Hi, next project: a folding quadcopter with a stabilised camera head that gives an ordinary and a thermal picture. It's for a firm that rents inspection gear to roofers, solar farms and search teams. Their customers are careless, so blades and legs will break and must change with hand tools. Plan on 2,000 a year. It flies outdoors in dry weather, with sun and dust.

It has to lift 4 kg slung under the belly, and hover for 20 minutes with nothing slung. The firm already owns the packs: 22.2 V, 8 Ah, about 1.25 kg, with an XT60 plug. Without the pack I want it under 1.45 kg. With the pack off, it must fold without tools into a case bay of 400 x 400 x 220 mm. Fully loaded, it should survive a 3 g touch-down on two feet, flat or skidding inward. The camera must look straight down and 25° above level, and hold the horizon at a 35° bank. Use standard motors (four M3 on a 19 mm circle) and standard flight boards (30.5 mm hole square), so the firm can buy spares anywhere.

We're a general plastics and metal parts shop. We don't lay up or cut carbon fibre and I'm not starting now, and final assembly is two people at a bench with hand tools. Frame, housings and hardware together should cost us no more than €180 a unit, leaving out motors, electronics and cameras.

## Design

## What 4 kg does to a small aircraft

I allow 1.32 kg for the aircraft. Pack and payload bring it to 6.57 kg, or 64 N. Four rotors then hover at 16 N each. The hard landing gives 3 × 64 / 2 = 96 N upward on each of two feet; an inward skid adds half of that sideways, 107 N in all.

Bigger propellers save power, but the case limits them. With 243 mm propellers and motors 318 mm apart across and 284 mm along, the folded aircraft is about 357 mm long. A 305 mm propeller needs about 20 mm more motor offset fore and aft to leave 20 mm between front and rear discs, which means arms some 36 mm longer. With 31 mm more blade, parked in the same way, the folded length passes 420 mm. So I stay with the 10-inch class.

## Arms that pass each other

Open, the aircraft spans about 560 x 527 mm, so the arms must fold. Each is 143 mm from pivot to motor. Front arms swing aft and rear arms forward by about 115°, and on one level they would cross beside the middle of the body. I put them on two levels, 28 mm apart. That also leaves 36 mm between the decks for the boards.

Each arm lies between a deck and a hinge plate, and turns with a bronze bush on a steel sleeve. Plates are 3 mm phenolic laminate, arms 7 mm glass-epoxy. We can rout both flat, they need no moulds, and they do not conduct beside antennas and compass. Both are weaker than carbon, which shows in the check.

## A clamp that a renter cannot half-tighten

A knurled nut would be cheap, but looks the same loose as tight. An over-centre lever shows its state. It presses a steel saddle onto two disc springs. Shut, they are squeezed 0.2 mm at roughly 1,800 N/mm, about 370 N. With friction of 0.25 on two nylon washers at 5.3 mm radius, that holds about 1 N·m, against the motor's 0.52 N·m peak. To open, the cam must first squeeze the springs another 0.2 mm, so they keep it shut.

Friction alone is not enough for hard use. A hardened 3 mm pin under the lever enters a slot in the arm and locks it open. The levers are milled from 7075 aluminium, the pins ground from 420 stainless steel and the saddles metal injection moulded.

## Rotors

Each disc covers 0.046 m². At 64 N the ideal hover power is about 765 W; at half efficiency the pack gives 1,530 W, or about 70 A. At the estimated 12,400 rpm each motor needs 0.25 N·m, against 0.28 rated. The controller caps the total at 120 A, estimated to lift 91 N, 1.4 times the weight.

The motors drive directly. Blades are glass-filled nylon, moulded in two hands, and swing on steel bushes between two aluminium bridges. A struck blade can swing away, and folded blades fit the case.

## Legs under the motors

A leg below each motor gives a wide stance and leaves the belly free. Fixed legs would make the folded aircraft about 205 mm high, leaving 15 mm for foam. Folding legs bring it to about 182 mm, counting the open levers.

Standing, the leg's tongue sits in a pocket, held by a spring. Pull it down 6 mm and it folds inward. In the skid case 39 N acts across the rear leg, 110 mm below the bracket's edge, and is held over the 6 mm up to the pin: about 720 N. I design for 780 N. At 8,000 a year the brackets are die-cast A380 rather than milled, and only pocket and pin holes are cut afterwards. The legs are sawn 10 mm phenolic tube.

## A two-axis head at the nose

The aircraft can turn itself, so the head needs only roll and tilt. A pan axis would add a motor and another set of moving leads. Tilt runs from 35° up to 95° down between stops and roll ±45°; the controller stays 5° off each. Yoke and head weigh about 85 g. Even 3 mm out of balance that asks 2.5 mN·m, against 14 rated on tilt and 30 on roll.

The roll motor is hollow, so the head's leads run through its shaft, along a groove in the yoke and through the right trunnion. The yoke is moulded in glass-filled nylon, the head in ASA. The seats that line up motor and bearing are milled, since moulded ones carry draft.

## Housings and the slung load

Hood, walls, tail, satellite cover and belly bay are ASA, which stands sunlight. At 2,000 a year moulds beat printing on unit cost. They ask for even walls, draft, and separate floors and backs where a core must come out.

The cargo strap passes through the bay's walls. Each side takes 20 N over 20 mm of 2 mm wall, 0.5 MPa. Two ribs on the bay's floor strut the walls against the strap's inward pull. The pack's own strap runs through a channel under the lower deck, so it touches no board.

## Bought parts and wiring

Motors, cameras, flight boards, radios, folding antennas and fasteners are bought. Our own regulator board makes 12 V and 5 V, with a different plug series for each voltage.

Three 2.3 mm leads per motor lie in a 9 mm groove along the arm, under a cover. They pass the hinge on the side to which the arm folds, so folding slackens them. On the rear arms a moulded TPU ramp takes them under the hinge plate.

A short in the main line could start a fire, so the pack's red lead passes a 150 A bolt fuse, taped to the left wall. The controller's cap of 120 A is 80 % of that, which the fuse carries without blowing in flight. A shorted pack gives several times as much.

## Assembly and repair

The front hinges are built upside down on their plate. The lower deck closes them, their latches are set with a 0.4 mm feeler, and the frame is turned over. Nose, tail, walls and rear hinges follow. All leads are soldered to the speed controller before the flight controller covers it. Bay and propellers come last.

A propeller comes off with two screws, and two more free its blades. A leg comes off with one clip and one pin.

## Check against the brief

The model that follows still lacks the larger plug asked for below, and its hinges are not yet worked out. It cannot be released before both are settled.

- **4 kg payload: missed for a whole flight.** By estimate the rotors lift it with 12 % of torque in hand, which a thrust stand must confirm, but 70 A exceeds the plug's lasting 60 A. About 3.3 kg is the limit for continuous hover, or 2.6 kg at the 85 A reckoned below, and 4 kg takes 80 % of the pack's charge in under six minutes. Socket and packs need a larger plug, rated for 90 A lasting and 120 A peak, since at 45 % efficiency and a drained pack's 20 V the 70 A become 85 A; will the firm refit its packs?
- **20 minutes unloaded: to be tested.** About 17 A from 80 % of 8 Ah gives 22 minutes. The electronics' 1.3 A at full draw cut that to 21, and 45 % efficiency would leave 19; the blades must then be improved or weight saved.
- **Under 1.45 kg: to be weighed.** I allow about 1.32 kg, of which the glass-epoxy arms cost some 40 g over phenolic ones and the fuse 12 g. The larger plug adds a little more.
- **Case bay: met**, at about 357 x 340 x 182 mm, with the blades parked and the levers left open.
- **3 g on two feet: missed when flat.** At the front arms' wire slots, 96 N × 128 mm over about 90 mm³ gives 137 MPa, more than I trust in cloth-based phenolic. So all four arms are glass-epoxy laminate, good for about 340 MPa, though a third heavier and harder on cutters. An inward skid relieves the arms to about 82 MPa; that case, hinges included, is to be tested. The hinge plates, and the decks that share the arms' load with them, are still phenolic and are to be worked out for the same 96 N. Until then I count this as missed.
- **Camera angles: met**, with 90° down, 30° up and ±40° of roll in use.
- **Standard motors and boards: met**, with 19 mm and 30.5 mm hole patterns.
- **Folding without tools, and repair with hand tools: met.**
- **Dry weather, sun and dust: to be tested.** ASA suits the sun, but the body is vented and the motors are unsealed.
- **2,000 a year with two assemblers: to be tested** on a first batch.
- **€180: not costed.** Flat laminate, sawn tube, moulded housings and cast brackets serve it, but every piece must be priced before release.

Some weak spots stay open. A fall flat on the side can break the tail's fins at their antenna notches, where they need thicker walls. Creep of 0.04 mm costs the clamp a fifth of its force, so the latches need checking between rentals, and a creep test in the heat must show how often. The gimbal has no brake, so the case's foam must hold the head. The 4 cm of red lead between plug and fuse are unguarded, and must get a heat-proof sleeve before release.

design.py (build123d, millimetres) builds the pieces and their assembly, and ends with product, the parts list, where each made piece names the folder of its shop programs. Its other words: bodies: what moves as one, the first standing still; joins: how the copies of a body hold; joints: a tree, each at 0 in the pose drawn; stops: copies that meet at the end of a range; followers: pushed along until they touch; springs: their two ends; cables: drawn only; order: each copy with the way it comes from, and how far; show: about six seconds of the product at work; carries: the load of its use; yearly: how many are made in a year; spec: the ratings, loads, sizes and flows of such a product; drives: what moves each axis; tools: tool points with their payload; balances: it walks, flies, swims or balances. Part 1 of 3:

FILE: design.py
"""Folding camera quadcopter. The nose points to -y, +x is the aircraft's left, the feet stand on z = 0."""

from math import acos, atan2, cos, degrees, hypot, radians, sin, tan

from build123d import *


# Decks and hinges. A front hinge is a rear hinge turned over about the body's middle height.
PLATE_T, ARM_T, THRUST_T, THRUST_D = 3, 7, 0.5, 14
MID_Z, LEVEL_STEP = 116, 28
HINGE_GAP = ARM_T + 2 * THRUST_T
HINGE_HALF = HINGE_GAP / 2 + PLATE_T
FLOOR_Z = MID_Z - LEVEL_STEP / 2 - HINGE_GAP / 2
ROOF_Z = MID_Z + LEVEL_STEP / 2 + HINGE_GAP / 2
KEEL_Z, DECK_Z = FLOOR_Z - PLATE_T, ROOF_Z + PLATE_T
BODY_HALF, WALL, BLEND = 22, 2, 0.9
DRAFT, LEAST_DRAFT, SHUT_OFF = 1, 0.6, 4  # degrees: on moulded walls, on long bosses and ribs, and where steel shuts on steel
PIVOT_X, PIVOT_Y, ARM_ANGLE, ARM_L = 42, 60, 35, 143
WING_END, WING_FOLD, WING_BACK, WING_CORNER, WING_RELIEF = 14, 13, 8, 2, 7
POST_R, SLEEVE_D, SPACER_D, SPACER_TAP = 16.5, 5, 6, 11
PIVOT_D, PIVOT_PLAY, PIVOT_BORE, PIVOT_L, SLEEVE_SEAT = 7, 0.04, 5.1, 15, 1.5
PIVOT_FOOT_D, PIVOT_FOOT_T, PIVOT_EDGE = 8.5, 1.4, 0.3
SPACER_L = LEVEL_STEP - PLATE_T
CUP_D, CUP_T, CUP_EDGE = 9.5, 2.2, 0.6
CORNERS = [(1, -1), (-1, -1), (1, 1), (-1, 1)]
CORNER_NAMES, FRONT, REAR = ["front left", "front right", "rear left", "rear right"], (0, 1), (2, 3)

# Holes for screws
M2_CLEAR, M3_CLEAR, M5_CLEAR, M3_SINK, PILOT_D, PILOT_L, INSERT_D, INSERT_L, INSERT_HOLE = 2.4, 3.2, 5.5, 6.8, 1.7, 9, 4, 4, 6

# Arms
ROOT_R, FINGER_R, ARM_BACK, ARM_NECK = 12.5, 18.5, 7.5, 7
BUSH_D, BUSH_L, BUSH_PLAY, MOTOR_PCD, SHAFT_HOLE = 9, 6.8, 0.05, 19, 8
GROOVE_W, GROOVE_DEPTH, GROOVE_FROM, GROOVE_TO = 9, 2, 19.5, 118
WIRE_D, WIRE_SLOT, ROOT_SLOT_AT, TIP_SLOT_AT = 2.3, (13, 7.4, 2), 27, 108
COVER_FROM, COVER_L, COVER_H, COVER_WALL = 34, 64, 3.4, 0.8
# The rear leads' ramp: its nose and its root as (distance from the pivot, height from the arm's middle); the length and room of its eye
GUIDE_NOSE, GUIDE_ROOT, GUIDE_EYE = (17.5, -8.3), (26, -2.3), (2.5, 3.1)
ARM_FOLD = 90 + degrees(acos((ROOT_R + SLEEVE_D / 2) / POST_R))

# Latches. Shut, the disc springs press with 370 N; opening, the cam first lifts them 0.2 mm more, to 710 N at 32 degrees.
STUD_D, STUD_PITCH, STUD_FROM, STUD_TO, STUD_THREAD = 5, 0.8, -14, 21.5, 8.5
DISC_D, DISC_BORE, DISC_T, DISCS_FITTED = 14, 7.2, 0.8, 2
SEAT_L, SEAT_W, SEAT_H, SEAT_DIP_R, SEAT_PLAY = 16, 18.5, 7, 6.4, 0.2
SEAT_RECESS, SEAT_BORE, SEAT_T, SEAT_EDGE = 14.3, 7.2, 1.3, 0.3
SEAT_GAP = DISCS_FITTED - 2 * DISC_T
TAB_FROM, TAB_TO, TAB_DIP, TAB_PLAY = 7.4, 10.2, 1.6, 0.3
CAM_R, CAM_OVER, CAM_DROP, HEEL_R, TOE, TOE_R = 6.3, 0.7, 1.1, 4.5, 7.3, 1
CAM_SHUT, CAM_OPEN = CAM_R + CAM_DROP, CAM_R + CAM_OVER
LEVER_W, LEVER_L, LEVER_TOP, LEVER_TIP_R, LEVER_OPEN = 13, 57, 7.2, 5, 90
HEEL = (CAM_OPEN - HEEL_R, LEVER_TOP - HEEL_R)
LEVER_STOP = 90 + degrees(atan2(HEEL[1], HEEL[0]) - acos((CAM_SHUT + SEAT_GAP - HEEL_R) / hypot(*HEEL)))
LEVER_HOME = -degrees(SEAT_GAP / (TOE - TOE_R))  # pushed past shut, until its toe has put the cam seat down on the deck
PIN_D, PIN_PLAY = 9, 0.03
PIN_Z = HINGE_HALF + DISCS_FITTED + SEAT_T + CAM_SHUT
FORK_W, FORK_TO, FORK_R, GRIP_SLOT, GRIP_SLOT_AT = 5.6, 9.5, 2.2, (29, 7), 39
INDEX_AT, INDEX_HOLE, INDEX_PRESS, INDEX_VENT, INDEX_L, INDEX_TOP = 12.6, 3, 0.02, 1.5, 24, 6.1
INDEX_D, INDEX_TIP, INDEX_LEAD, INDEX_DRILL, REAMER_SHORT = INDEX_HOLE + INDEX_PRESS, (1, 2), (2.4, 0.8), 2.8, 0.5
NOTCH_W, NOTCH_FROM, NOTCH_MOUTH, LOCK_FROM, LOCK_FLARE, LOCK_TO, LOCK_MOUTH = 3.2, 7.2, 4.9, 9.6, 13.4, 18, 4.6
LEVER_PROFILE = [(-CAM_OPEN, -CAM_SHUT, CAM_R), (TOE, -CAM_SHUT, TOE_R), (TOE, 0.8, 3.5), (27, 2, 30), (48, -6.6, 14), (LEVER_L, -6.6, 1),
                 (LEVER_L, -3.4, 1), (49, -3, 12), (27, 6.2, 35), (6, LEVER_TOP, 30), (-CAM_OPEN, LEVER_TOP, HEEL_R)]

# Motors and propellers; heights count from the top of the arm
BELL_D, BELL_FROM, BELL_TOP, BASE_D, BASE_RIM, SHAFT_D = 36.5, 4.5, 23, 25, 1.8, 5
STACK_D, STACK_FROM, STACK_H, TEETH, POLES = 31, 7.5, 10, 12, 14
MOTOR_BEARINGS = (1.5, 13.5)
HUB_Z, BRIDGE_T, TOP_BRIDGE_T, BRIDGE_END_D = 24, 3, 1.5, 17
BLADE_PIVOT, HUB_SCREW_R, HUB_RECESS, PIVOT_NUT_D, PIVOT_NUT_L = 11.3, 6, (6, 1.7), 4.2, 4
ROOT_D, ROOT_T, BLADE_BUSH_D, BLADE_BUSH_L = 15, 4.5, 5, 5
BLADE_EDGE = 0.8  # the trailing edge has the least wall that the moulding shop fills
# Aerofoil: share of the chord from the nose, and share of the thickness there
AEROFOIL = [(0.02, 0.39), (0.1, 0.78), (0.3, 1), (0.6, 0.79), (0.85, 0.36), (1, 0)]
# Blade stations: distance from the pivot, leading edge, trailing edge, pitch angle, thickness, rise of the pitch axis
BLADE_ROWS = [(4, 5.2, -5.2, 0, 3.6, 0), (9, 5.6, -5.8, 5, 3.4, 0), (15, 6.4, -7.6, 15, 2.9, -0.5), (23, 7.2, -10.6, 21, 2.5, -1), (33, 7.6, -11.8, 21, 2.2, -1),
              (46, 7.6, -10.8, 19, 2, -0.8), (60, 7, -9, 17, 1.8, -0.4), (75, 6, -7, 15, 1.6, 0), (90, 4.8, -5.2, 13, 1.4, 0.5), (102, 3.8, -3.6, 12, 1.2, 0.9), (110, 2.6, -2.3, 11, 1.1, 1.2)]
HUB_ANGLES = [23, 157, -22, 202]
SPINS = [-1, 1, 1, -1]
FRONT_PARK, REAR_PARK, BLADE_PARK = HUB_ANGLES[0], ARM_ANGLE - HUB_ANGLES[2], 100
BLADE_FOLD, GATE_FLAT = (-109, 138), 0.3

# Legs; heights count from the knee
KNEE_DROP, LEG_SPLAY, FLANGE_W, FLANGE_T = 10.5, 5, 25, 3
# Cheeks and ribs of the bracket: how far they reach at the flange and at the foot
CHEEK_TOP, CHEEK_FOOT, RIB_TOP, RIB_FOOT, RIB_FROM, RIB_T = 12.5, 7.6, 12, 6.8, 3.1, 2
TONGUE_W, TONGUE_R, TONGUE_FLAT, TONGUE_CORNER, NECK_HALF, NECK_FROM = 6, 4, 3.5, 1.5, 5, 6.8
FORK_DEPTH, FORK_BACK, FORK_PLAY, CHEEK_OUT = 6.2, 6.4, 0.04, 5.6
BRACKET_H, POCKET = KNEE_DROP + FORK_DEPTH, (2 * (TONGUE_R + FORK_PLAY), TONGUE_W + 2 * FORK_PLAY)
KNEE_PIN_D, KNEE_PIN_PLAY, KNEE_PIN_L, KNEE_HEAD, KNEE_EDGE, KNEE_SLOT, LEG_PULL = 3, 0.03, 12.8, (4.5, 0.8), 0.3, 3.03, 6
KNEE_CLIP, KNEE_CLIP_AT, ROD_EYE = (1.9, 4.5, 0.5), 2 * CHEEK_OUT + 0.1, 3.1
ROD_D, ROD_BORE, ROD_TOP, ROD_L, CLIP_GROOVE, CLIP_D, CLIP_T, CLIP_PLAY = 4.5, 4.6, 3, 35, 3.2, 7, 0.6, 0.05
LEG_SPRING_D, LEG_SPRING_WIRE, LEG_SPRING_L = 6.5, 0.6, 14
TUBE_D, TUBE_WALL, TUBE_SEAT, TUBE_PLAY, FRONT_TUBE_L, REAR_TUBE_L = 10, 1, 15.9, 0.1, 72, 100
SOCKET_D, SOCKET_FROM, SOCKET_TO, SOCKET_EDGE = 13.5, 13, 35, 0.8
CLIP_Z = -TUBE_SEAT - LEG_SPRING_L - CLIP_T
LEG_FOLD = [91.4, 91.4, 90 + LEG_SPLAY, 90 + LEG_SPLAY]

# Body
NOSE_Y, TAIL_Y, DECK_END, FLOOR_END, SEAM = -73, 95, 106, 125, 0.2
HOOD_FRONT, HOOD_HALF, HOOD_FOOT, HOOD_WALL, CHIN_END, CHIN_BACK, CHIN_TOP, HOOD_SCREW = -96.6, 26.5, 70, 1.8, -84.5, 19.5, FLOOR_Z - 0.6, (19, 121)
# The visor's facets, each through three points of its left half: cheek, flank and brow
VISOR_NOSE, VISOR_RIDGE, VISOR_TIP, VISOR_HEEL = (22.5, -124.5, ROOF_Z), (26.1, -91, ROOF_Z), (32.2, -104, 101), (25.8, -92.5, 101)
VISOR_FACETS = [(VISOR_NOSE, VISOR_TIP, VISOR_RIDGE), (VISOR_RIDGE, VISOR_TIP, VISOR_HEEL), (VISOR_NOSE, (0, -124.5, ROOF_Z), (0, -126, 125))]
VISOR_EDGE, VISOR_ARCH = [(-127, 126), (-111.5, 107.3, 10), (*VISOR_TIP[1:], 6), (-85, VISOR_TIP[2])], [(10.7, 131, 6), (23, 124.6), (23, 122)]
HOOD_TOP_SCREW, HOOD_LOW_SCREW, DOME_SCREW, TAIL_SCREW = (19, -77), (15, -69.5), (17.5, -120), (16.5, 99.5)
DOME_H, DOME_WALL, DOME_FOOT, GPS_AT, GPS_SCREW_X = 30, 1.6, 1.5, (0, -102.5, 152), 14.3
DOME_PEG, DOME_SCOOP, DOME_BLEND = (14, -88.5), (3.4, 5.5, 4.3), 2.8
BAY_HALF, BAY_FROM, BAY_TO, BAY_FLOOR, BAY_SEAM, BAY_SHOULDER = 29.3, -26.7, 43, 61, 64, 89.5
BULGE_IN, BULGE_OUT, BULGE_FROM, BULGE_TO, BULGE_FOOT, BULGE_TOP = 22.5, 36, 12, 37, 56, 79
BAY_SCREWS, BAY_COLUMN_D, BAY_HOLE, BAY_NOTCH = [(11, -21.3), (-11, -21.3), (13, 37.3), (-13, 37.3)], 6.4, 4, (8, 8)
BAY_RIB_Y, BAY_RIB_T = 4.4, 1.4
PRESS_NUT_D, PRESS_NUT_HOLE, PRESS_NUT_H = 5.6, 4.2, 1.5
WIRE_WAY, WIRE_WAYS_AT, LINER_T = (28, 11, 3), (-34.5, 27.5), 1
STRAP_W, STRAP_T, STRAP_Z, STRAP_R = 20, 1.5, 70.5, 43.5
STRAP_WAY, STRAP_WAY_WALL = (STRAP_W + 1, 2), 1.5
STRAP_SAG = [(8, STRAP_R), (45, 44.5), (90, 46.5)]  # angle below the level, and distance from the tunnel's middle
BOARD_SIZE, BOARD_T, BOARD_AT, BOARD_HOLES = (38, 52), 1.6, (0, 8, 76), (30, 44)
# The regulator board's plugs: place, and pitch. Each voltage has its own series: XT30, JST XH and JST PH.
PLUGS = {"pack": (-5.5, 21.5, 5), "video": (7, 21.5, 2.5), "gimbal": (1.5, -21.5, 2.5), "logic": (-7.5, -21.5, 2)}
STACK_PITCH, VIDEO_PITCH, VIDEO_Y = 30.5, 20, 79
NUT_T, SHORT_DAMPER, LONG_DAMPER = 2.4, 3, 8
ESC_Z = FLOOR_Z + NUT_T + SHORT_DAMPER
FC_Z = ESC_Z + BOARD_T + LONG_DAMPER
SOCKET_Y, SOCKET_PITCH, SOCKET_ROOF, SOCKET_RIM, SOCKET_DEPTH, SOCKET_PINS = 117, 20.5, 3, 0.5, 8, 7.2
INLET_Y, INLET_Z, INLET_FLOOR = -65.2, 119, 26
USB_AT, USB_SHELL, USB_SCREWS, USB_FLANGE_T, RECEIVER_AT = (7, 115), (7.3, 8.9, 3.2), 18, 4, (-12, 115)
FUSE_SIZE, FUSE_AT = (43, 12, 9), (20.5 - WALL, 64.5, 116.3)  # on the left wall's inner face
TAIL_HALF, TAIL_WALL, TAIL_SHOULDER, TAIL_CAP, TAIL_CHEEK, FIN_FOOT = 24, 1.5, 124, 21.5, 20.8, 67.5
EAR_PLAN, FIN_RIB = [(22.6, 148), (36, 155.2), (35, 157), (22.6, 150.5)], (127, 150.5, 27)
TAIL_FACET, CROSS_PLATE = ((TAIL_CAP, 117, DECK_Z), (TAIL_HALF, 127.5, 127.5), (7, 127.5, DECK_Z)), (3, 19.6, 68.7)
# The antennas' pivots are staggered, so that they fold inward across the tail one behind the other
ANTENNA_X, ANTENNA_YS, ANTENNA_Z, ANTENNA_RAKE, ANTENNA_FOLD = 31.3, (148.5, 135), 83, 44, 90
ANTENNA_L, ANTENNA_W, ANTENNA_T, ANTENNA_SLANT, ANTENNA_ROOT, ANTENNA_PLAY, ANTENNA_TAPER = 121, 12.8, 8.4, 4.8, 5, 0.6, 0.3
KNUCKLE_T, KNUCKLE_BASE, KNUCKLE_PIN, MOUNT_STUD, MOUNT_STUD_AT, MOUNT_END, MOUNT_T = 3.4, 1.3, 2.6, (4, 5), -9.2, -11.8, 6.4
PAD_T = 3
REAR_PAD = [(0, 68), (5, 72, 1), (22, 28, 6), (21.5, 12, 6), (17, -6, 4), (8, -15, 1), (5, -8, 2), (3, 0, 1), (7, 7, 1), (3, 13, 1), (5, 21, 1), (2.5, 48, 1), (0, 56)]
FRONT_PAD = [(0, -81), (11, -80, 2), (22, -42, 5), (19, -27, 4), (8, -21, 1), (4, -25, 1), (8, -33, 1), (3, -38, 1), (3, -43, 1), (7, -49, 1), (6, -62, 1), (0, -66)]
VENT_PITCH, VENT_R, VENT_STAGGER = (2.9, 5.4), 1.9, 0.9

# Gimbal; its pieces count from the point where the roll and tilt axes cross
GIMBAL = Vector(0, -131, 97)
FACE_Y, FACE_T, FACE_SIZE, LENS_Z, DAY_LENS_D, HEAT_LENS_D = -18, 1.5, (32, 38.5, 9.5), 9.5, 12, 14
HEAD_HALF, HEAD_WALL, HEAD_SEAM, HEAD_MOUTH, TILT_SEAT_D, SEAT_STOCK = 21, 1.8, -12, (34.4, 41.4, 10.6), 16.03, 0.2
# Head sections: y, width, height, corner radius
HEAD_ROWS = [(-16.5, 33.5, 40, 10), (-11, 38, 45, 12.5), (-4, 40.6, 48, 15), (4, 40.6, 47.5, 16.5), (11, 37, 42, 16), (17, 29, 32.5, 13.5), (22, 15, 17, 7)]
YOKE_IN, YOKE_OUT, YOKE_BACK, YOKE_SIDE = 28, 31.5, 31, 25.3
BARREL_D, BARREL_FROM, BARREL_FLOOR, BARREL_TO, CAP_D, CAP_T = 23, 21.5, 25.5, 31, 20, 1
ROLL_D, ROLL_L, ROLL_PCD, TILT_D, TILT_FROM, TILT_PCD, BARREL_PCD = 28, 11, 16, 20, 12, 10, 12
GIMBAL_PLATE_W, GIMBAL_PLATE_T, MOUNT_PITCH, MOUNT_L = 38, 2, 30, 8
BULKHEAD_Y = GIMBAL.Y + YOKE_BACK + ROLL_L + GIMBAL_PLATE_T + MOUNT_L
TRUNNION_D, TRUNNION_PLAY, TRUNNION_BORE, TRUNNION_L, TRUNNION_PCD, TRUNNION_FLANGE, TRUNNION_HOLE = 8, 0.015, 4, 11, 13.2, (17.6, 2), 3
TRUNNION_EDGE, CABLE_GROOVE_W, CABLE_GROOVE_SKIN = 0.6, 2.8, 1.6
TILT_BEARING_SUNK = 1  # a stepped drift sets the bearing below the head's rim, clear of the points of the trunnion's screws
TILT_PILOT_D, TILT_PILOT_L, TILT_WEB = 20.04, 0.7, (10, 11.3)
# Travel between the stops; the controller keeps 5 degrees off each
ROLL_TRAVEL, TILT_TRAVEL = (-45, 45), (-35, 95)
ROLL_LUG_R, ROLL_LUG_Y, ROLL_LUG_HALF, ROLL_HOLE = 18, (25, 37), 13, 31
TILT_LUG_R, TILT_LUG_H, TILT_LUG_AT, TILT_LUG_HALF = 9.3, 2, 150, 10
BEZEL_FLOOR, BEZEL_SCREWS, IMU_Y, IMU_SCREW_Z = HEAD_SEAM - WALL, [(9.7, 14.3), (-9.7, -14.3)], 8, 9
CAMERA_W, DAY_GLASS_D, HEAT_GLASS_D, LENS_L, LENS_SEAT, PUPIL_D = 14, 8, 11.5, 6.3, 2, 4
CONTROLLER_Z, CONTROLLER_SCREW_X = 117, 9

X, Y, Z = Vector(1, 0, 0), Vector(0, 1, 0), Vector(0, 0, 1)
CUT = Mode.SUBTRACT
UPRIGHT = (Align.CENTER, Align.CENTER, Align.MIN)


def outline(corners):
    """A flat face through corners (x, y) or (x, y, radius)."""
    if sum(a[0] * b[1] - b[0] * a[1] for a, b in zip(corners, corners[1:] + corners[:1])) < 0:
        corners = corners[::-1]
    spots, bends, edges = [Vector(c[0], c[1]) for c in corners], [], []
    for k, p in enumerate(spots):
        r = corners[k][2] if len(corners[k]) > 2 else 0
        a, b = (spots[k - 1] - p).normalized(), (spots[(k + 1) % len(spots)] - p).normalized()
        half = acos(a.dot(b)) / 2
        bends.append((p + a * r / tan(half), p + (a + b).normalized() * (r / sin(half) - r), p + b * r / tan(half)) if r else (p, p, p))
    for (start, middle, end), following in zip(bends, bends[1:] + bends[:1]):
        if (start - end).length > 1e-6:
            edges.append(Edge.make_three_point_arc(start, middle, end))
        if (following[0] - end).length > 1e-6:
            edges.append(Edge.make_line(end, following[0]))
    return Face(Wire(edges))


def both(half):
    """The corners of one side, followed by their mirror images in x."""
    return half + [(-c[0], *c[1:]) for c in half[::-1] if c[0]]


def about_x(half):
    """The corners of one side, followed by their mirror images in y."""
    return half + [(c[0], -c[1], *c[2:]) for c in half[::-1]]


def pair(x, *rest):
    return [(x, *rest), (-x, *rest)]


def square(pitch, y=0):
    return pair(pitch / 2, y - pitch / 2) + pair(pitch / 2, y + pitch / 2)


def polar(r, angle, centre=(0, 0)):
    return centre[0] + r * cos(radians(angle)), centre[1] + r * sin(radians(angle))


def circle_of(pcd, count, start=0):
    return [polar(pcd / 2, start + 360 * k / count) for k in range(count)]


def oblong(half, y0, y1, r):
    return both([(half, y0, r), (half, y1, r)])


def patch(xs, ys, r=0):
    """A rectangle between two values on each axis."""
    return [(xs[0], ys[0], r), (xs[1], ys[0], r), (xs[1], ys[1], r), (xs[0], ys[1], r)]


def wing(u, w, sx=1, sy=1):
    """The plan position u along an open arm from its pivot and w toward the side to which it folds."""
    c, s = cos(radians(ARM_ANGLE)), sin(radians(ARM_ANGLE))
    return sx * (PIVOT_X + u * c + w * s), sy * (PIVOT_Y + u * s - w * c)


def prism(corners, start, end, plane=Plane.XY, mode=Mode.ADD):
    """Feature: an outline extruded between two offsets of a plane."""
    extrude(plane.offset(start) * outline(corners), end - start, dir=plane.z_dir, mode=mode)


def block(xs, ys, zs, mode=Mode.ADD):
    """Feature: a box between two values on each axis."""
    prism(patch(xs, ys), min(zs), max(zs), mode=mode)


def rounds(d, spots, start, end, plane=Plane.XY, mode=Mode.ADD):
    """Feature: round bosses, or holes, between two offsets of a plane."""
    with BuildSketch(plane.offset(min(start, end))) as sketch:
        with Locations(*spots):
            Circle(d / 2)
    extrude(sketch.sketch, abs(end - start), dir=plane.z_dir, mode=mode)


def drafted(corners, start, end, plane=Plane.XY, mode=Mode.ADD, draft=DRAFT):
    """Feature: an outline at one offset of a plane, extruded to another and narrowed on the way by the mould's draft."""
    body = Solid.extrude_taper(outline(corners), Z * abs(end - start), draft)
    add(plane.offset(start) * (body if end > start else body.mirror(Plane.XY)), mode=mode)


def bosses(d, spots, start, end, plane=Plane.XY, mode=Mode.ADD):
    """Feature: round bosses, or cored holes, d across at their start and narrowed by draft."""
    high, way = abs(end - start), plane.z_dir * (end - start)
    for spot in spots:
        add(Solid.make_cone(d / 2, d / 2 - high * tan(radians(LEAST_DRAFT)), high, Plane(plane.from_local_coords((*spot, start)), z_dir=way)), mode=mode)


def facet(points, inset=0):
    """Feature: cuts a flat facet through three points, and its mirror image in x. Seen from outside, the points run anticlockwise."""
    a, b, c = (Vector(p) for p in points)
    normal = (b - a).cross(c - a).normalized()
    for s in {1, -1 if abs(normal.X) > 1e-6 else 1}:
        split(bisect_by=Plane((s * a.X, a.Y, a.Z), z_dir=(s * normal.X, normal.Y, normal.Z)).offset(-inset), keep=Keep.BOTTOM)


def blends(spots):
    """Feature: rounds a moulding's inside corners that lie nearest to the given points, and their mirror images in x."""
    fillet([edges().sort_by_distance((s * x, y, z))[0] for x, y, z in spots for s in ((1, -1) if x else (1,))], BLEND)


def sector(radii, angles, start, end, plane=Plane.XY, mode=Mode.ADD):
    """Feature: the part of a ring between two angles, between two offsets of a plane."""
    section = outline([(radii[0], start), (radii[1], start), (radii[1], end), (radii[0], end)])
    revolve(plane.location * Rot(0, 0, angles[0]) * (Plane.XZ * section), Axis(plane.origin, plane.z_dir), angles[1] - angles[0], mode=mode)


def turned(profile, mode=Mode.ADD):
    """Feature: a profile of (radius, z) revolved about z."""
    revolve(Plane.XZ * outline(profile), Axis.Z, mode=mode)


def sinks(spots, z, way=1, d=M3_SINK, plane=Plane.XY):
    """Feature: 90 degree countersinks or lead-ins in a face that looks along way."""
    for spot in spots:
        add(Solid.make_cone(d / 2, 0, d / 2, Plane(plane.from_local_coords((*spot, z)), z_dir=plane.z_dir * -way)), mode=CUT)


def insert_holes(spots, z, way=1, plane=Plane.XY, deep=INSERT_HOLE):
    """Feature: seats for M3 heat-set inserts in a face that looks along way."""
    bosses(INSERT_D + 0.04, spots, z, z - way * deep, plane, CUT)


def pilot_holes(spots, z, way=1, plane=Plane.XY, deep=PILOT_L):
    """Feature: cored holes for 2.2 mm tapping screws in a face that looks along way."""
    bosses(PILOT_D + 0.05, spots, z, z - way * deep, plane, CUT)


def tube_profile(outer, bore, length, edge=0.3):
    return [(bore / 2, 0), (outer / 2 - edge, 0), (outer / 2, edge), (outer / 2, length - edge), (outer / 2 - edge, length), (bore / 2, length)]


def make_ring(outer, bore, length):
    with BuildPart() as p:
        turned([(bore / 2, 0), (outer / 2, 0), (outer / 2, length), (bore / 2, length)])
    return p.part


# Planes that look along the body (u = -x, v = z, offset = y) and across it (u = y, v = z, offset = x)
ALONG, ACROSS = Plane((0, 0, 0), -X, Y), Plane.YZ
ORIGIN = [(0, 0)]
POST = wing(-POST_R, 0)



def wing_corners(sy, corner=WING_CORNER):
    """One hinge wing, from the body's middle outward and back."""
    reach = lambda x, w: (x - wing(0, w)[0]) / cos(radians(ARM_ANGLE))
    return [(*wing(reach(BODY_HALF, WING_FOLD), WING_FOLD, 1, sy), 3), (*wing(WING_END, WING_FOLD, 1, sy), corner),
            (*wing(WING_END, -WING_BACK, 1, sy), WING_CORNER), (*wing(reach(BODY_HALF + 1, -WING_BACK), -WING_BACK, 1, sy), 2.5)]


def notches(sy):
    """Feature: the flared notch in each wing. It keys the cam seat, and guides the shut lever's index pin to the arm."""
    side = [(NOTCH_FROM, NOTCH_W / 2, 1.2), (INDEX_AT + 0.3, NOTCH_W / 2, 0), (WING_END, NOTCH_MOUTH / 2, 0), (WING_END + 1, NOTCH_MOUTH / 2, 0)]
    for sx in (1, -1):
        prism([(*wing(u, w, sx, sy), r) for u, w, r in about_x(side)], 0, PLATE_T, mode=CUT)


def chevron(y, length):
    """A window across the top deck."""
    return both([(0, y - length + 2, 3), (10, y - length - 1, 1.2), (10, y - 2, 1.2), (0, y + 1, 3)])


def wire_way(grow, y=0):
    width, length, r = WIRE_WAY
    return oblong(width / 2 + grow, y - length / 2 - grow, y + length / 2 + grow, r + grow)


def usb_screws():
    return [(x + USB_AT[0], y) for x, y in pair(USB_SCREWS / 2, USB_AT[1])]


def make_top_deck():
    with BuildPart() as p:
        prism(both([(21, -126, 2), (25, -88, 20), (27, -68, 8), (39, -51, 1.5), (BODY_HALF, -30, 10), *wing_corners(1), (21, DECK_END, 1)]), 0, PLATE_T)
        for window in [chevron(-44, 11), chevron(-15, 6), chevron(12, 6), *([(s * 12.6, 68.5, 1.2), (s * 15.7, 68.5, 1.2), (s * 15.7, 88.5, 1.2), (s * 4.5, 86.5, 1.2)] for s in (1, -1))]:
            prism(window, 0, PLATE_T, mode=CUT)
        sunk = pair(POST[0], -POST[1]) + pair(*HOOD_TOP_SCREW) + pair(*TAIL_SCREW)
        rounds(M3_CLEAR, sunk + pair(*POST) + pair(*DOME_SCREW) + pair(*DOME_PEG), 0, PLATE_T, mode=CUT)
        sinks(sunk, PLATE_T)
        rounds(PIVOT_D, pair(PIVOT_X, PIVOT_Y), 0, PLATE_T, mode=CUT)
        notches(1)
        prism(oblong(4, -100, -89, 3), 0, PLATE_T, mode=CUT)  # satellite lead
    return p.part


def make_lower_deck():
    with BuildPart() as p:
        prism(both([(20, NOSE_Y, 1), *wing_corners(-1)[::-1], (BODY_HALF, 38, 3), (38, 51, 2), (BODY_HALF, 66, 5), (BODY_HALF - 0.2, FLOOR_END, 1), (3, FLOOR_END, 1), (3, FLOOR_END - 4, 2)]), 0, PLATE_T)
        for window in (*(wire_way(0, y) for y in WIRE_WAYS_AT), oblong(9, -62, -46, 4)):  # wire ways and air
            prism(window, 0, PLATE_T, mode=CUT)
        sunk = pair(*POST) + pair(*HOOD_LOW_SCREW) + pair(*TAIL_SCREW)
        rounds(M3_CLEAR, sunk + pair(POST[0], -POST[1]) + square(STACK_PITCH), 0, PLATE_T, mode=CUT)  # 30.5 mm board stack
        rounds(PRESS_NUT_HOLE, BAY_SCREWS, 0, PLATE_T, mode=CUT)
        sinks(sunk, 0, -1)
        rounds(M2_CLEAR, square(VIDEO_PITCH, VIDEO_Y), 0, PLATE_T, mode=CUT)  # 20 mm video board
        rounds(PIVOT_D, pair(PIVOT_X, -PIVOT_Y), 0, PLATE_T, mode=CUT)
        # The USB-C port, flush with the underside so that a plug's 12.4 x 6.5 body stays outside
        (x, y), (_, wide, high) = USB_AT, (size / 2 + 0.2 for size in USB_SHELL)
        prism(patch((x - wide, x + wide), (y - high, y + high), 1.5), 0, PLATE_T, mode=CUT)
        rounds(2.7, usb_screws(), 0, PLATE_T, mode=CUT)
        notches(-1)
    return p.part


def make_hinge_plate(corner=WING_CORNER):
    with BuildPart() as p:
        prism(both([*wing_corners(1, corner), (17, 62, 3)]), 0, PLATE_T)
        prism(oblong(13, 38, 55, 4), 0, PLATE_T, mode=CUT)
        rounds(M3_CLEAR, pair(*POST), 0, PLATE_T, mode=CUT)
        rounds(M5_CLEAR, pair(PIVOT_X, PIVOT_Y), 0, PLATE_T, mode=CUT)
        for d, spots in ((PIVOT_FOOT_D, pair(PIVOT_X, PIVOT_Y)), (SLEEVE_D + 0.1, pair(*POST))):  # the sleeves' seats
            rounds(d, spots, PLATE_T - SLEEVE_SEAT, PLATE_T, mode=CUT)
        sinks(pair(*POST), PLATE_T, d=SLEEVE_D + 0.7)
    return p.part


def make_rear_hinge_plate():  # the corner that the motor leads swing past is relieved
    return make_hinge_plate(WING_RELIEF)


def make_arm(side, slot_at):
    """Along x from its pivot, grooved on its -z face. The finger meets the stop sleeve when open, the opposite edge when folded."""
    pad = [(ARM_L - 28, ARM_NECK, 25), (ARM_L - 5, 15.5, 10), (ARM_L + 11, 15.5, 2), (ARM_L + 18, 12.5, 1), (ARM_L + 18.5, 8.5, 2), (ARM_L + 23, 5.5, 1.5)]
    root = [(WING_END + 1, -ROOT_R, 20), (-ROOT_R, -ROOT_R, ROOT_R), (-ROOT_R, SLEEVE_D / 2, 2), (-FINGER_R, SLEEVE_D / 2, 1), (-FINGER_R, ARM_BACK, 2.5)]
    corners = root + about_x(pad)
    lock = about_x([(LOCK_FROM, NOTCH_W / 2, 1.2), (LOCK_FLARE, NOTCH_W / 2, 3), (LOCK_TO, LOCK_MOUTH / 2, 1.2)])
    with BuildPart() as p:
        prism([(u, side * v, r) for u, v, r in corners], -ARM_T / 2, ARM_T / 2)
        with BuildSketch(Plane.XY.offset(-ARM_T / 2)):
            with Locations(((GROOVE_FROM + GROOVE_TO) / 2, 0)):
                RectangleRounded(GROOVE_TO - GROOVE_FROM, GROOVE_W, 2)
        extrude(amount=GROOVE_DEPTH, mode=CUT)
        with BuildSketch():
            with Locations((slot_at, 0)):
                RectangleRounded(*WIRE_SLOT)
        extrude(amount=ARM_T, both=True, mode=CUT)
        prism(lock, -ARM_T / 2, ARM_T / 2, mode=CUT)  # takes the index pin, flared where it swings in
        with Locations((ARM_L, 0, ARM_T / 2)):
            Hole(SHAFT_HOLE / 2)
            with PolarLocations(MOTOR_PCD / 2, 4):  # motor face: four M3 on 19 mm
                Hole(M3_CLEAR / 2)
        rounds(BUSH_D, ORIGIN, -ARM_T / 2, ARM_T / 2, mode=CUT)
        sinks(ORIGIN, -ARM_T / 2, -1, BUSH_D + 0.6)
    return p.part


def make_front_left_arm():
    return make_arm(1, ROOT_SLOT_AT)


def make_front_right_arm():
    return make_arm(-1, ROOT_SLOT_AT)


def make_rear_left_arm():
    return make_arm(1, TIP_SLOT_AT)


def make_rear_right_arm():
    return make_arm(-1, TIP_SLOT_AT)


def make_gimbal_plate():
    with BuildPart() as p:
        with BuildSketch():
            RectangleRounded(GIMBAL_PLATE_W, GIMBAL_PLATE_W, 4)
        extrude(amount=GIMBAL_PLATE_T)
        rounds(M3_CLEAR, square(MOUNT_PITCH), 0, GIMBAL_PLATE_T, mode=CUT)
        rounds(M2_CLEAR, circle_of(ROLL_PCD, 4, 45), 0, GIMBAL_PLATE_T, mode=CUT)
        rounds(SHAFT_HOLE, ORIGIN, 0, GIMBAL_PLATE_T, mode=CUT)
    return p.part


def make_face_plate():
    with BuildPart() as p:
        with BuildSketch():
            RectangleRounded(*FACE_SIZE)
            for y, d in ((LENS_Z, DAY_LENS_D), (-LENS_Z, HEAT_LENS_D)):
                with Locations((0, y)):
                    Circle(d / 2 + 0.1, mode=CUT)
                for start in (-26, 154):
                    SlotArc(Edge.make_circle(9.7, Plane((0, y, 0)), start, start + 52), 1.6, mode=CUT)
        extrude(amount=FACE_T)
    return p.part


# Hinge and latch

def make_lever():
    """About its cross pin. Shut, its cam is past centre and lies on its flat. Upright, it frees the arm; further back, its heel stops it."""
    with BuildPart() as p:
        prism(LEVER_PROFILE, -LEVER_W / 2, LEVER_W / 2, Plane.XZ)
        prism([(-10, -LEVER_W / 2), (LEVER_L, -LEVER_W / 2, LEVER_TIP_R), (LEVER_L, LEVER_W / 2, LEVER_TIP_R), (-10, LEVER_W / 2)], -10, 10, mode=Mode.INTERSECT)
        with BuildSketch():
            with Locations((FORK_TO - 15, 0)):
                RectangleRounded(30, FORK_W, FORK_R)
            with Locations((GRIP_SLOT_AT, 0)):
                SlotOverall(*GRIP_SLOT)
            with Locations((INDEX_AT, 0)):
                Circle(INDEX_VENT / 2)
        extrude(amount=10, both=True, mode=CUT)
        for d, floor in ((INDEX_DRILL, INDEX_TOP), (INDEX_HOLE, INDEX_TOP - REAMER_SHORT)):  # the index pin is pressed into this reamed seat, down to its step
            rounds(d, [(INDEX_AT, 0)], 0, floor, mode=CUT)
        rounds(PIN_D, ORIGIN, -LEVER_W / 2, LEVER_W / 2, Plane.XZ, CUT)
        for way in (1, -1):
            sinks(ORIGIN, way * LEVER_W / 2, way, PIN_D + 0.6, Plane.XZ)
    return p.part


def make_cross_pin():
    with BuildPart() as p:
        turned([(r, z - LEVER_W / 2) for r, z in tube_profile(PIN_D - PIN_PLAY, 0, LEVER_W)])
        rounds(STUD_D, ORIGIN, -PIN_D, PIN_D, ACROSS, CUT)
    return p.part


def make_stud():
    with BuildPart() as p:
        turned([(r, z + STUD_FROM) for r, z in tube_profile(STUD_D, 0, STUD_TO - STUD_FROM, 0.5)])
    return p.part


def make_index_pin():
    """Hardened and ground. Its tapered tip, at z = 0, draws the arm home against the clamp's friction: 85 N and 620 MPa, half of what it bears."""
    r, (tip, taper), (end, lead) = INDEX_D / 2, INDEX_TIP, INDEX_LEAD
    with BuildPart() as p:
        turned([(0, 0), (tip / 2, 0), (r, taper), (r, INDEX_L - lead), (end / 2, INDEX_L), (0, INDEX_L)])
    return p.part


def make_cam_seat():
    """A saddle over the disc springs; z = 0 is the deck. Its cheeks flank the lever and its tab stands in the deck's notch, so the lever can't swivel."""
    top, tab, way = DISCS_FITTED + SEAT_T, (NOTCH_W - TAB_PLAY) / 2, LEVER_W / 2 + SEAT_PLAY
    with BuildPart() as p:
        drafted(oblong(SEAT_L / 2, -SEAT_W / 2, SEAT_W / 2, 1.2), SEAT_GAP, SEAT_H, draft=LEAST_DRAFT)
        drafted(oblong(SEAT_L, -way, way, 0), SEAT_H, top, mode=CUT, draft=LEAST_DRAFT)
        rounds(2 * SEAT_DIP_R, [(0, top + CAM_SHUT)], -SEAT_W, SEAT_W, Plane.XZ, CUT)
        prism(about_x([(TAB_FROM, tab, 1), (TAB_TO, tab, 0.5)]), -TAB_DIP, SEAT_GAP)
        prism(about_x([(TAB_FROM, tab), (TAB_TO, tab, 0.5)]), SEAT_GAP, DISCS_FITTED)
        rounds(SEAT_RECESS, ORIGIN, SEAT_GAP, DISCS_FITTED, mode=CUT)
        rounds(SEAT_BORE, ORIGIN, 0, top, mode=CUT)
        sinks(ORIGIN, DISCS_FITTED, -1, SEAT_BORE + 2 * SEAT_EDGE)
    return p.part


def make_pivot_sleeve():  # the arm's axle, and the dowel of hinge plate and deck; the thrust washer traps its foot in the hinge plate
    r, foot, edge = (PIVOT_D - PIVOT_PLAY) / 2, (PIVOT_FOOT_D - PIVOT_PLAY) / 2, PIVOT_EDGE
    with BuildPart() as p:
        turned([(PIVOT_BORE / 2, 0), (foot - edge, 0), (foot, edge), (foot, PIVOT_FOOT_T), (r, PIVOT_FOOT_T),
                (r, PIVOT_L - edge), (r - edge, PIVOT_L), (PIVOT_BORE / 2, PIVOT_L)])
    return p.part


def make_arm_bush():
    with BuildPart() as p:
        turned(tube_profile(BUSH_D - BUSH_PLAY, PIVOT_D, BUSH_L))
    return p.part


def make_stop_sleeve():
    with BuildPart() as p:
        turned(tube_profile(SLEEVE_D, M3_CLEAR, HINGE_GAP + SLEEVE_SEAT, 0.2))
    return p.part


def make_spacer():
    with BuildPart() as p:
        turned(tube_profile(SPACER_D, 2.5, SPACER_L))
        rounds(3, ORIGIN, 0, SPACER_TAP, mode=CUT)
        rounds(3, ORIGIN, SPACER_L - SPACER_TAP, SPACER_L, mode=CUT)
    return p.part


def make_cup_washer():
    with BuildPart() as p:
        turned([(M3_CLEAR / 2, 0), (CUP_D / 2, 0), (CUP_D / 2, CUP_T - CUP_EDGE), (CUP_D / 2 - CUP_EDGE, CUP_T), (M3_CLEAR / 2, CUP_T)])
        sinks(ORIGIN, CUP_T)
    return p.part


def cover_section():
    half = GROOVE_W / 2 - 0.1
    side = [(half - COVER_WALL, COVER_H - COVER_WALL, 0.4), (half - COVER_WALL, 0), (half, 0), (half, COVER_H, 1.2)]
    return both(side)


def make_wire_cover():  # a length of extruded channel
    with BuildPart() as p:
        prism(cover_section(), 0, COVER_L, ACROSS)
    return p.part


def make_lead_guide():
    """In the root end of a rear arm's groove. Its ramp takes the motor leads below the hinge plate outside the plate's sweep, and its eye keeps them there."""
    (nose, low), (root, high), (eye, room) = GUIDE_NOSE, GUIDE_ROOT, GUIDE_EYE
    half, under = GROOVE_W / 2 - 0.1, -ARM_T / 2
    with BuildPart() as p:
        prism([(nose, under), (root, under), (root, under - 1), (nose + eye, low), (nose + eye, low - room - 1, 0.5), (nose, low - room - 1)], -half, half, Plane.XZ)
        prism(about_x([(GROOVE_FROM + 0.1, half, 2), (root, half)]), under, under + GROOVE_DEPTH)
        drafted(oblong(half, low - room - 2, under + GROOVE_DEPTH + 0.04, 0), nose, root, ACROSS, Mode.INTERSECT, LEAST_DRAFT)
        with BuildPart(mode=CUT):
            drafted(oblong(half - COVER_WALL + 0.02, low - room, 0, 0), root, nose, ACROSS, draft=LEAST_DRAFT)
            prism([(nose, low), (root, high), (root, -20), (nose, -20)], -half, half, Plane.XZ, Mode.INTERSECT)
    return p.part


# Propellers

def bridge_outline(waist):
    """Two round ends about the blade pivots, joined by the corners of one side of the waist."""
    r, tip = BRIDGE_END_D / 2, BLADE_PIVOT + BRIDGE_END_D / 2
    side = sorted(both(waist + [(tip, r, r)]))
    return side + [(x, -y, rad) for x, y, rad in side[::-1]]


def make_lower_bridge():
    r = BRIDGE_END_D / 2
    with BuildPart() as p:
        prism(bridge_outline([(3.2, HUB_SCREW_R + 4.6, 3), (5.2, r - 1.6, 1.7), (8.2, r, 5)]), 0, BRIDGE_T)
        rounds(SHAFT_D + 0.1, ORIGIN, 0, BRIDGE_T, mode=CUT)
        rounds(M3_CLEAR, pair(BLADE_PIVOT, 0), 0, BRIDGE_T, mode=CUT)
        sinks(pair(BLADE_PIVOT, 0), 0, -1)
        rounds(M3_CLEAR, circle_of(2 * HUB_SCREW_R, 2, 90), 0, BRIDGE_T, mode=CUT)  # the motor's propeller face: two M3, 12 mm apart
        rounds(HUB_RECESS[0], circle_of(2 * HUB_SCREW_R, 2, 90), BRIDGE_T - HUB_RECESS[1], BRIDGE_T, mode=CUT)
    return p.part


def make_upper_bridge():
    with BuildPart() as p:
        prism(bridge_outline([(3, 2.5, 1.7), (5.5, BRIDGE_END_D / 2, 6)]), 0, TOP_BRIDGE_T)
        rounds(PIVOT_NUT_D, pair(BLADE_PIVOT, 0), 0, TOP_BRIDGE_T, mode=CUT)  # for two M3 self-clinching standoffs
    return p.part


def make_blade_bush():
    with BuildPart() as p:
        turned(tube_profile(BLADE_BUSH_D - BUSH_PLAY, M3_CLEAR, BLADE_BUSH_L, 0.2))
    return p.part


def camber(row, spin, share):
    """The point of a blade station's mean line at a share of the chord from the nose."""
    x, lead, trail, pitch, _, rise = row
    y = lead + share * (trail - lead)
    return Vector(x, spin * y, rise + y * tan(radians(pitch)) + 0.008 * pitch * (lead - trail) * share * (1 - share))


def blade_section(row, spin):
    """A round nose, the greatest thickness at 30 % of the chord, and a taper to the trailing edge."""
    face = lambda side: [camber(row, spin, share) + Z * side * (full * (row[4] - share * BLADE_EDGE) + share * BLADE_EDGE) / 2 for share, full in AEROFOIL]
    back, belly = face(1), face(-1)
    return Face(Wire([Edge.make_spline([*back[::-1], camber(row, spin, 0), *belly]), Edge.make_line(belly[-1], back[-1])]))


def make_blade(spin):
    """Along x from its pivot; spin 1 turns anticlockwise seen from above. The root has draft both ways."""
    r, bore, h, draft = ROOT_D / 2, BLADE_BUSH_D / 2 + 0.05, ROOT_T / 2, 0.05
    with BuildPart() as p:
        loft([blade_section(row, spin) for row in BLADE_ROWS])
        turned([(bore + draft, -h), (r - draft, -h), (r, 0), (r - draft, h), (bore + draft, h), (bore, 0)])
        block((-r, GATE_FLAT - r), (-r, r), (-h, h), CUT)  # flat for the gate
    return p.part


def make_ccw_blade():
    return make_blade(1)


def make_cw_blade():
    return make_blade(-1)


# Legs

def knee_plane():
    """Through the knee pin's middle, with its y axis up the standing leg."""
    return Plane((0, 0, -KNEE_DROP), X.rotate(Axis.Y, -LEG_SPLAY), -Y)

def bracket_casting():
    """Hangs from z = 0. The standing leg's tongue is locked between the walls of the pocket; drawn down out of it, the leg folds toward -x.
    A skidding touch-down at 3 g puts 780 N on the pin, 53 MPa in the cheeks."""
    slit, half, under, foot = POCKET[1] / 2, FLANGE_W / 2, -FLANGE_T, -BRACKET_H
    cheek = CHEEK_OUT + (KNEE_DROP - FLANGE_T) * tan(radians(DRAFT)) - 0.02
    taper = lambda top, low: both([(top, under), (low, foot, 1)])
    with BuildPart() as p:
        drafted(oblong(half, -cheek, cheek, 0), under, foot)
        for s in (1, -1):
            drafted(patch((s * RIB_FROM, s * (RIB_FROM + RIB_T)), (-half, half)), under, foot)
        prism(taper(CHEEK_TOP, CHEEK_FOOT), -half, half, Plane.XZ, Mode.INTERSECT)
        prism(taper(RIB_TOP, RIB_FOOT), -half, half, ACROSS, Mode.INTERSECT)
        prism(about_x(sorted(both([(RIB_FROM + RIB_T + 0.5, half, 1.5), (half, cheek + 0.5, 1.5)]))), under, 0)
        # The slit for the folded leg, room for two motor screws, and the cored lead for the pocket
        drafted(patch((-FLANGE_W, -2.5), (-slit - 0.3, slit + 0.3)), foot, TONGUE_R - KNEE_DROP, mode=CUT)
        for s in (1, -1):
            drafted(patch((s * (FORK_BACK - 0.1), s * FLANGE_W), (-slit - 0.3, slit + 0.3)), foot, under, mode=CUT)
        drafted(patch((-3.3, 3.3), (0.2 - slit, slit - 0.2)), foot, 0, mode=CUT, draft=2)
        rounds(M3_CLEAR, circle_of(MOTOR_PCD, 4), under, 0, mode=CUT)
    return p.part


def make_leg_bracket():
    with BuildPart() as p:
        add(bracket_casting())
        prism(oblong(POCKET[0] / 2, -KNEE_DROP, 2 * KNEE_DROP, 0), -POCKET[1] / 2, POCKET[1] / 2, knee_plane(), CUT)  # broached
        rounds(KNEE_PIN_D, ORIGIN, -FLANGE_W, FLANGE_W, knee_plane(), CUT)
    return p.part


def make_knee_pin():
    """Its head bears on z = 0; an E-clip behind the far cheek keeps it in."""
    r, (head, high), (groove, _, thick) = (KNEE_PIN_D - KNEE_PIN_PLAY) / 2, KNEE_HEAD, KNEE_CLIP
    with BuildPart() as p:
        turned([(0, -high), (head / 2 - KNEE_EDGE, -high), (head / 2, KNEE_EDGE - high), (head / 2, 0), (r, 0),
                (r, KNEE_PIN_L - KNEE_EDGE), (r - KNEE_EDGE, KNEE_PIN_L), (0, KNEE_PIN_L)])
        turned([(groove / 2, KNEE_CLIP_AT), (head, KNEE_CLIP_AT), (head, KNEE_CLIP_AT + thick + CLIP_PLAY), (groove / 2, KNEE_CLIP_AT + thick + CLIP_PLAY)], CUT)
    return p.part


def tongue_outline():
    """Round on the side that rolls on the pocket's outer wall. The flat on its end lies below that round, so the leg goes over centre and the spring holds it folded."""
    crest = radians(90 + LEG_SPLAY) - acos(TONGUE_FLAT / TONGUE_R)
    x, z = TONGUE_R * cos(crest), LEG_PULL + TONGUE_R * sin(crest)
    return [(TONGUE_R, -NECK_FROM), (TONGUE_R, LEG_PULL + TONGUE_R * tan(crest / 2), TONGUE_R), (x, z),
            (-TONGUE_R, z - (x + TONGUE_R) * tan(radians(LEG_SPLAY)), TONGUE_CORNER), (-TONGUE_R, -NECK_FROM)]


def make_leg_socket():
    r, seat, edge = SOCKET_D / 2, (TUBE_D + TUBE_PLAY) / 2, SOCKET_EDGE
    with BuildPart() as p:
        turned([(0, -SOCKET_FROM), (r - edge, -SOCKET_FROM), (r, -SOCKET_FROM - edge), (r, edge - SOCKET_TO), (r - edge, -SOCKET_TO),
                (seat + 0.3, -SOCKET_TO), (seat, 0.3 - SOCKET_TO), (seat, -TUBE_SEAT), (0, -TUBE_SEAT)])
        block((-NECK_HALF, NECK_HALF), (-TONGUE_W / 2, TONGUE_W / 2), (-SOCKET_FROM, -NECK_FROM))
        prism(tongue_outline(), -TONGUE_W / 2, TONGUE_W / 2, Plane.XZ)
        rounds(ROD_BORE, ORIGIN, -TUBE_SEAT, TUBE_SEAT, mode=CUT)
        with BuildSketch(Plane.XZ):  # the knee pin's slot
            with Locations((0, LEG_PULL / 2)):
                SlotOverall(LEG_PULL + KNEE_PIN_D, KNEE_SLOT, 90)
        extrude(amount=TONGUE_W, both=True, mode=CUT)
    return p.part


def make_knee_rod():  # hangs on the knee pin and carries the spring that draws the leg into its pocket
    with BuildPart() as p:
        turned([(r, z + ROD_TOP - ROD_L) for r, z in tube_profile(ROD_D, 0, ROD_L)])
        turned([(CLIP_GROOVE / 2, CLIP_Z), (ROD_D, CLIP_Z), (ROD_D, CLIP_Z + CLIP_T + CLIP_PLAY), (CLIP_GROOVE / 2, CLIP_Z + CLIP_T + CLIP_PLAY)], CUT)
        rounds(ROD_EYE, ORIGIN, -ROD_D, ROD_D, Plane.XZ, CUT)
    return p.part


def make_leg_spring():  # 4 N locked, 9 N drawn
    return make_ring(LEG_SPRING_D, LEG_SPRING_D - 2 * LEG_SPRING_WIRE, LEG_SPRING_L)


def make_front_leg_tube():
    return make_ring(TUBE_D, TUBE_D - 2 * TUBE_WALL, FRONT_TUBE_L)


def make_rear_leg_tube():
    return make_ring(TUBE_D, TUBE_D - 2 * TUBE_WALL, REAR_TUBE_L)


# Moulded housings

def vents(y0, z0, rows):
    """A field of triangular holes; each row is (first, last) in columns."""
    step, rise = VENT_PITCH
    for j, (first, last) in enumerate(rows):
        for i in range(first, last + 1):
            up = (i + j) % 2
            yield [(y0 + i * step + y, z0 + j * rise + z + (-VENT_STAGGER if up else VENT_STAGGER)) for y, z in circle_of(2 * VENT_R, 3, 90 if up else 270)]


def wall_hull(side, inset):
    """What lies inside a side wall's skin, or inside its inner face."""
    plan = [(0, NOSE_Y - 30), (25.6, NOSE_Y - 30), (25.6, NOSE_Y - 5), (28.5, -62, 4), (37, -51, 5), (BODY_HALF, -37, 5), (BODY_HALF, 35, 8), (37, 52, 5), (20.5, 64, 4), (20.5, TAIL_Y + 30), (0, TAIL_Y + 30)]
    with BuildPart() as p:
        with BuildSketch(Plane.XY.offset(FLOOR_Z - 30)):
            add(outline([(side * c[0], *c[1:]) for c in plan]))
            if inset:
                offset(amount=-inset)
        extrude(amount=ROOF_Z - FLOOR_Z + 60)
    return p.part


def wall_ribs():
    """The ribs by which a side wall is threaded over its two spacers, as (y, z)."""
    return [(-POST[1], 112.5), (-POST[1], 130.5), (POST[1], 101.5), (POST[1], 115.5)]


def make_side_wall(side):
    """Stands on the front hinge plate and the lower deck."""
    front_plate, rear_plate, xs = FLOOR_Z + HINGE_GAP + PLATE_T, ROOF_Z - HINGE_GAP - PLATE_T, (0, side * 45)
    inlet, skin = ACROSS.shift_origin((0, INLET_Y, INLET_Z)), wall_hull(side, 0)
    with BuildPart() as p:
        add(skin)
        add(wall_hull(side, WALL), mode=CUT)
        block((side * (INLET_FLOOR - 1.4), side * 30), (INLET_Y - 5.2, INLET_Y + 5.2), (INLET_Z - 9.4, INLET_Z + 9.4))
        for y, z in wall_ribs():
            drafted(patch((y - 6.5, y + 6.5), (z - 0.9, z + 0.9)), side * 37, side * (POST[0] - 5.2), ACROSS, draft=LEAST_DRAFT)
            rounds(SPACER_D + 0.4, [(side * POST[0], y)], z - 1, z + 1, mode=CUT)
        add(skin, mode=Mode.INTERSECT)
        # Its outline clears the hinge plates and the rear motors' leads; the low slot airs the speed controller
        edge = [(NOSE_Y + SEAM, ROOF_Z), (NOSE_Y + SEAM, front_plate), (-29, front_plate), (-29, FLOOR_Z + 7), (19, FLOOR_Z + 7), (19, FLOOR_Z), (TAIL_Y - SEAM, FLOOR_Z), (TAIL_Y - SEAM, ROOF_Z),
                (74, ROOF_Z), (74, rear_plate), (43, rear_plate), (43, rear_plate - 5), (27, rear_plate - 5), (27, rear_plate + 1), (19, rear_plate + 1, 3), (19, ROOF_Z - 1, 3), (28, ROOF_Z - 1), (28, ROOF_Z)]
        drafted(edge, side * 18, side * 38, ACROSS, Mode.INTERSECT, LEAST_DRAFT)
        prism(oblong(3.8, -8, 8, 1.5), side * INLET_FLOOR, side * 45, inlet, CUT)
        prism(oblong(2, -7, 7, 1), min(xs), max(xs), inlet, CUT)
        holes = [*vents(-27.5, 109.5, [(0, 13), (0, 13), (0, 12), (1, 10)]), *vents(27, 103, [(0, 4), (0, 4), (1, 3)])]
        extrude([ACROSS.offset(min(xs)) * outline(hole) for hole in holes], 45, dir=X, mode=CUT)
    return p.part


def make_left_wall():
    return make_side_wall(1)


def make_right_wall():
    return make_side_wall(-1)


def visor_hull(inset):
    with BuildPart() as p:
        block((-40, 40), (-130, -85), (95, ROOF_Z - inset))
        for points in VISOR_FACETS:
            facet(points, inset)
    return p.part


def hood_box():
    with BuildPart() as p:
        drafted(both([(HOOD_HALF - 0.5, HOOD_FRONT, 2), (HOOD_HALF, NOSE_Y + 1)]), ROOF_Z, HOOD_FOOT, draft=LEAST_DRAFT)
    return p.part


def hood_room():
    """The room for the roll drive, open at the top and the back."""
    half, lean = HOOD_HALF - HOOD_WALL, (ROOF_Z - HOOD_FOOT) * tan(radians(LEAST_DRAFT))
    with BuildPart() as p:
        drafted(both([(half - lean, HOOD_FOOT + 1.6, 2), (half, ROOF_Z + 2)]), NOSE_Y, HOOD_FRONT + 2.2, ALONG)
        fillet(p.edges().group_by(Axis.Y)[0], BLEND)
    return p.part


def hood_rim():
    """What lies behind the hood's back edge, seen from the side."""
    return [(CHIN_END, HOOD_FOOT - 30), (CHIN_END, CHIN_TOP + SEAM), (NOSE_Y - SEAM, FLOOR_Z + 0.35), (NOSE_Y - SEAM, ROOF_Z + 2), (NOSE_Y + 30, ROOF_Z + 2), (NOSE_Y + 30, HOOD_FOOT - 30)]


def roll_way():
    """Feature: the hole for the roll motor's bell, and the notch in which the yoke's lug runs between the roll stops"""
    start, end, swing = HOOD_FRONT - 1, HOOD_FRONT + 3, ROLL_TRAVEL[1] + ROLL_LUG_HALF
    rounds(ROLL_HOLE, [(0, GIMBAL.Z)], start, end, ALONG, CUT)
    sector((ROLL_HOLE / 2 - 1, ROLL_LUG_R + 1), (270 - swing, 270 + swing), start, end, ALONG.shift_origin((0, 0, GIMBAL.Z)), CUT)


def make_hood():
    """A box round the roll drive, and a faceted visor over the camera."""
    (x, y), hull = DOME_SCREW, visor_hull(0)
    with BuildPart() as room:
        add(visor_hull(HOOD_WALL))
        drafted(both([(25.8, HOOD_FRONT), (34, HOOD_FRONT - 14.6), (34, -80)]), ROOF_Z, 90, mode=CUT, draft=LEAST_DRAFT)
        for s in (1, -1):
            drafted(patch((s * (x - 3.8), s * 30), (-130, y + 3.8), 3.8), ROOF_Z, ROOF_Z - INSERT_HOLE, mode=CUT)
    with BuildPart() as p:
        add(hull)
        add(room.part, mode=CUT)
        prism([*VISOR_EDGE, (-85, 90), (-135, 90), (-135, VISOR_EDGE[0][1])], -40, 40, ACROSS, CUT)
        prism(both(VISOR_ARCH), -130, y + 5, ALONG, CUT)
        add(hood_box())
        add(hood_room(), mode=CUT)
        blends([(0, at, ROOF_Z - HOOD_WALL) for at in (HOOD_FRONT, VISOR_NOSE[1] + HOOD_WALL)])
        prism(hood_rim(), -40, 40, ACROSS, CUT)
        roll_way()
        block((-11, 11), (-130, -123.5), (ROOF_Z - 1, ROOF_Z), CUT)
        insert_holes(pair(x, y), ROOF_Z)
        bosses(4.4, pair(*HOOD_SCREW), HOOD_FRONT + 2, NOSE_Y - SEAM - WALL, ALONG)
        pilot_holes(pair(*HOOD_SCREW), NOSE_Y - SEAM - WALL, 1, ALONG)
    return p.part


def chin_plan(inset):
    return both([(HOOD_HALF - 0.9 - inset, CHIN_END), (CHIN_BACK - inset / 2, NOSE_Y - SEAM - inset)])


def make_hood_back():
    """Shuts the hood's box and carries the gimbal on four rubber mounts."""
    back = NOSE_Y - SEAM
    face, (top_x, top_y), (low_x, low_y) = back - WALL, HOOD_TOP_SCREW, HOOD_LOW_SCREW
    mounts = square(MOUNT_PITCH, GIMBAL.Z)
    with BuildPart() as room:
        prism(chin_plan(WALL), HOOD_FOOT, ROOF_Z)
        prism([(CHIN_END, HOOD_FOOT + 1.8), (face, HOOD_FOOT + 2), (face, ROOF_Z), (CHIN_END, ROOF_Z)], -30, 30, ACROSS, Mode.INTERSECT)
        for x, z in mounts[:2]:
            drafted(patch((x * 0.74, x * 2), (z - 3.8, z + 3.8), 3.7), face, BULKHEAD_Y, ALONG, CUT)
    with BuildPart() as p:
        prism(chin_plan(0), HOOD_FOOT, FLOOR_Z)
        prism([(CHIN_END, HOOD_FOOT), (back, HOOD_FOOT + 0.2), (back, FLOOR_Z), (face, FLOOR_Z), (CHIN_END, CHIN_TOP)], -30, 30, ACROSS, Mode.INTERSECT)
        add(room.part, mode=CUT)
        blends([(0, face, HOOD_FOOT + 2)])
        prism(both([(HOOD_HALF - HOOD_WALL - 0.7, FLOOR_Z), (HOOD_HALF - HOOD_WALL - 0.3, ROOF_Z)]), face, back, ALONG)
        bosses(7.6, mounts[2:], face, BULKHEAD_Y, ALONG)
        bosses(5, pair(CONTROLLER_SCREW_X, CONTROLLER_Z + 3), back, NOSE_Y + 2, ALONG)
        for s in (1, -1):
            drafted(patch((s * (top_x - 3.8), s * (top_x + 3.8)), (ROOF_Z - INSERT_HOLE - 1.2, ROOF_Z)), face, top_y - 3.8, ALONG, draft=LEAST_DRAFT)
            drafted(patch((s * (low_x - 3.7), s * (low_x + 3.7)), (FLOOR_Z, FLOOR_Z + INSERT_HOLE + 1)), back, low_y + 3.5, ALONG, draft=LEAST_DRAFT)
        insert_holes(pair(top_x, top_y), ROOF_Z)
        insert_holes(pair(low_x, low_y), FLOOR_Z, -1)
        insert_holes(mounts, BULKHEAD_Y, -1, ALONG)
        pilot_holes(pair(CONTROLLER_SCREW_X, CONTROLLER_Z + 3), NOSE_Y + 2, 1, ALONG, 5)
        rounds(M2_CLEAR, pair(*HOOD_SCREW), face, back, ALONG, CUT)
        prism(oblong(8, 99, 108, 3), face, back, ALONG, CUT)  # the gimbal's leads
        prism(both([(4, 127.5, 2), (4, ROOF_Z)]), face, back, ALONG, CUT)  # the satellite module's lead
    return p.part
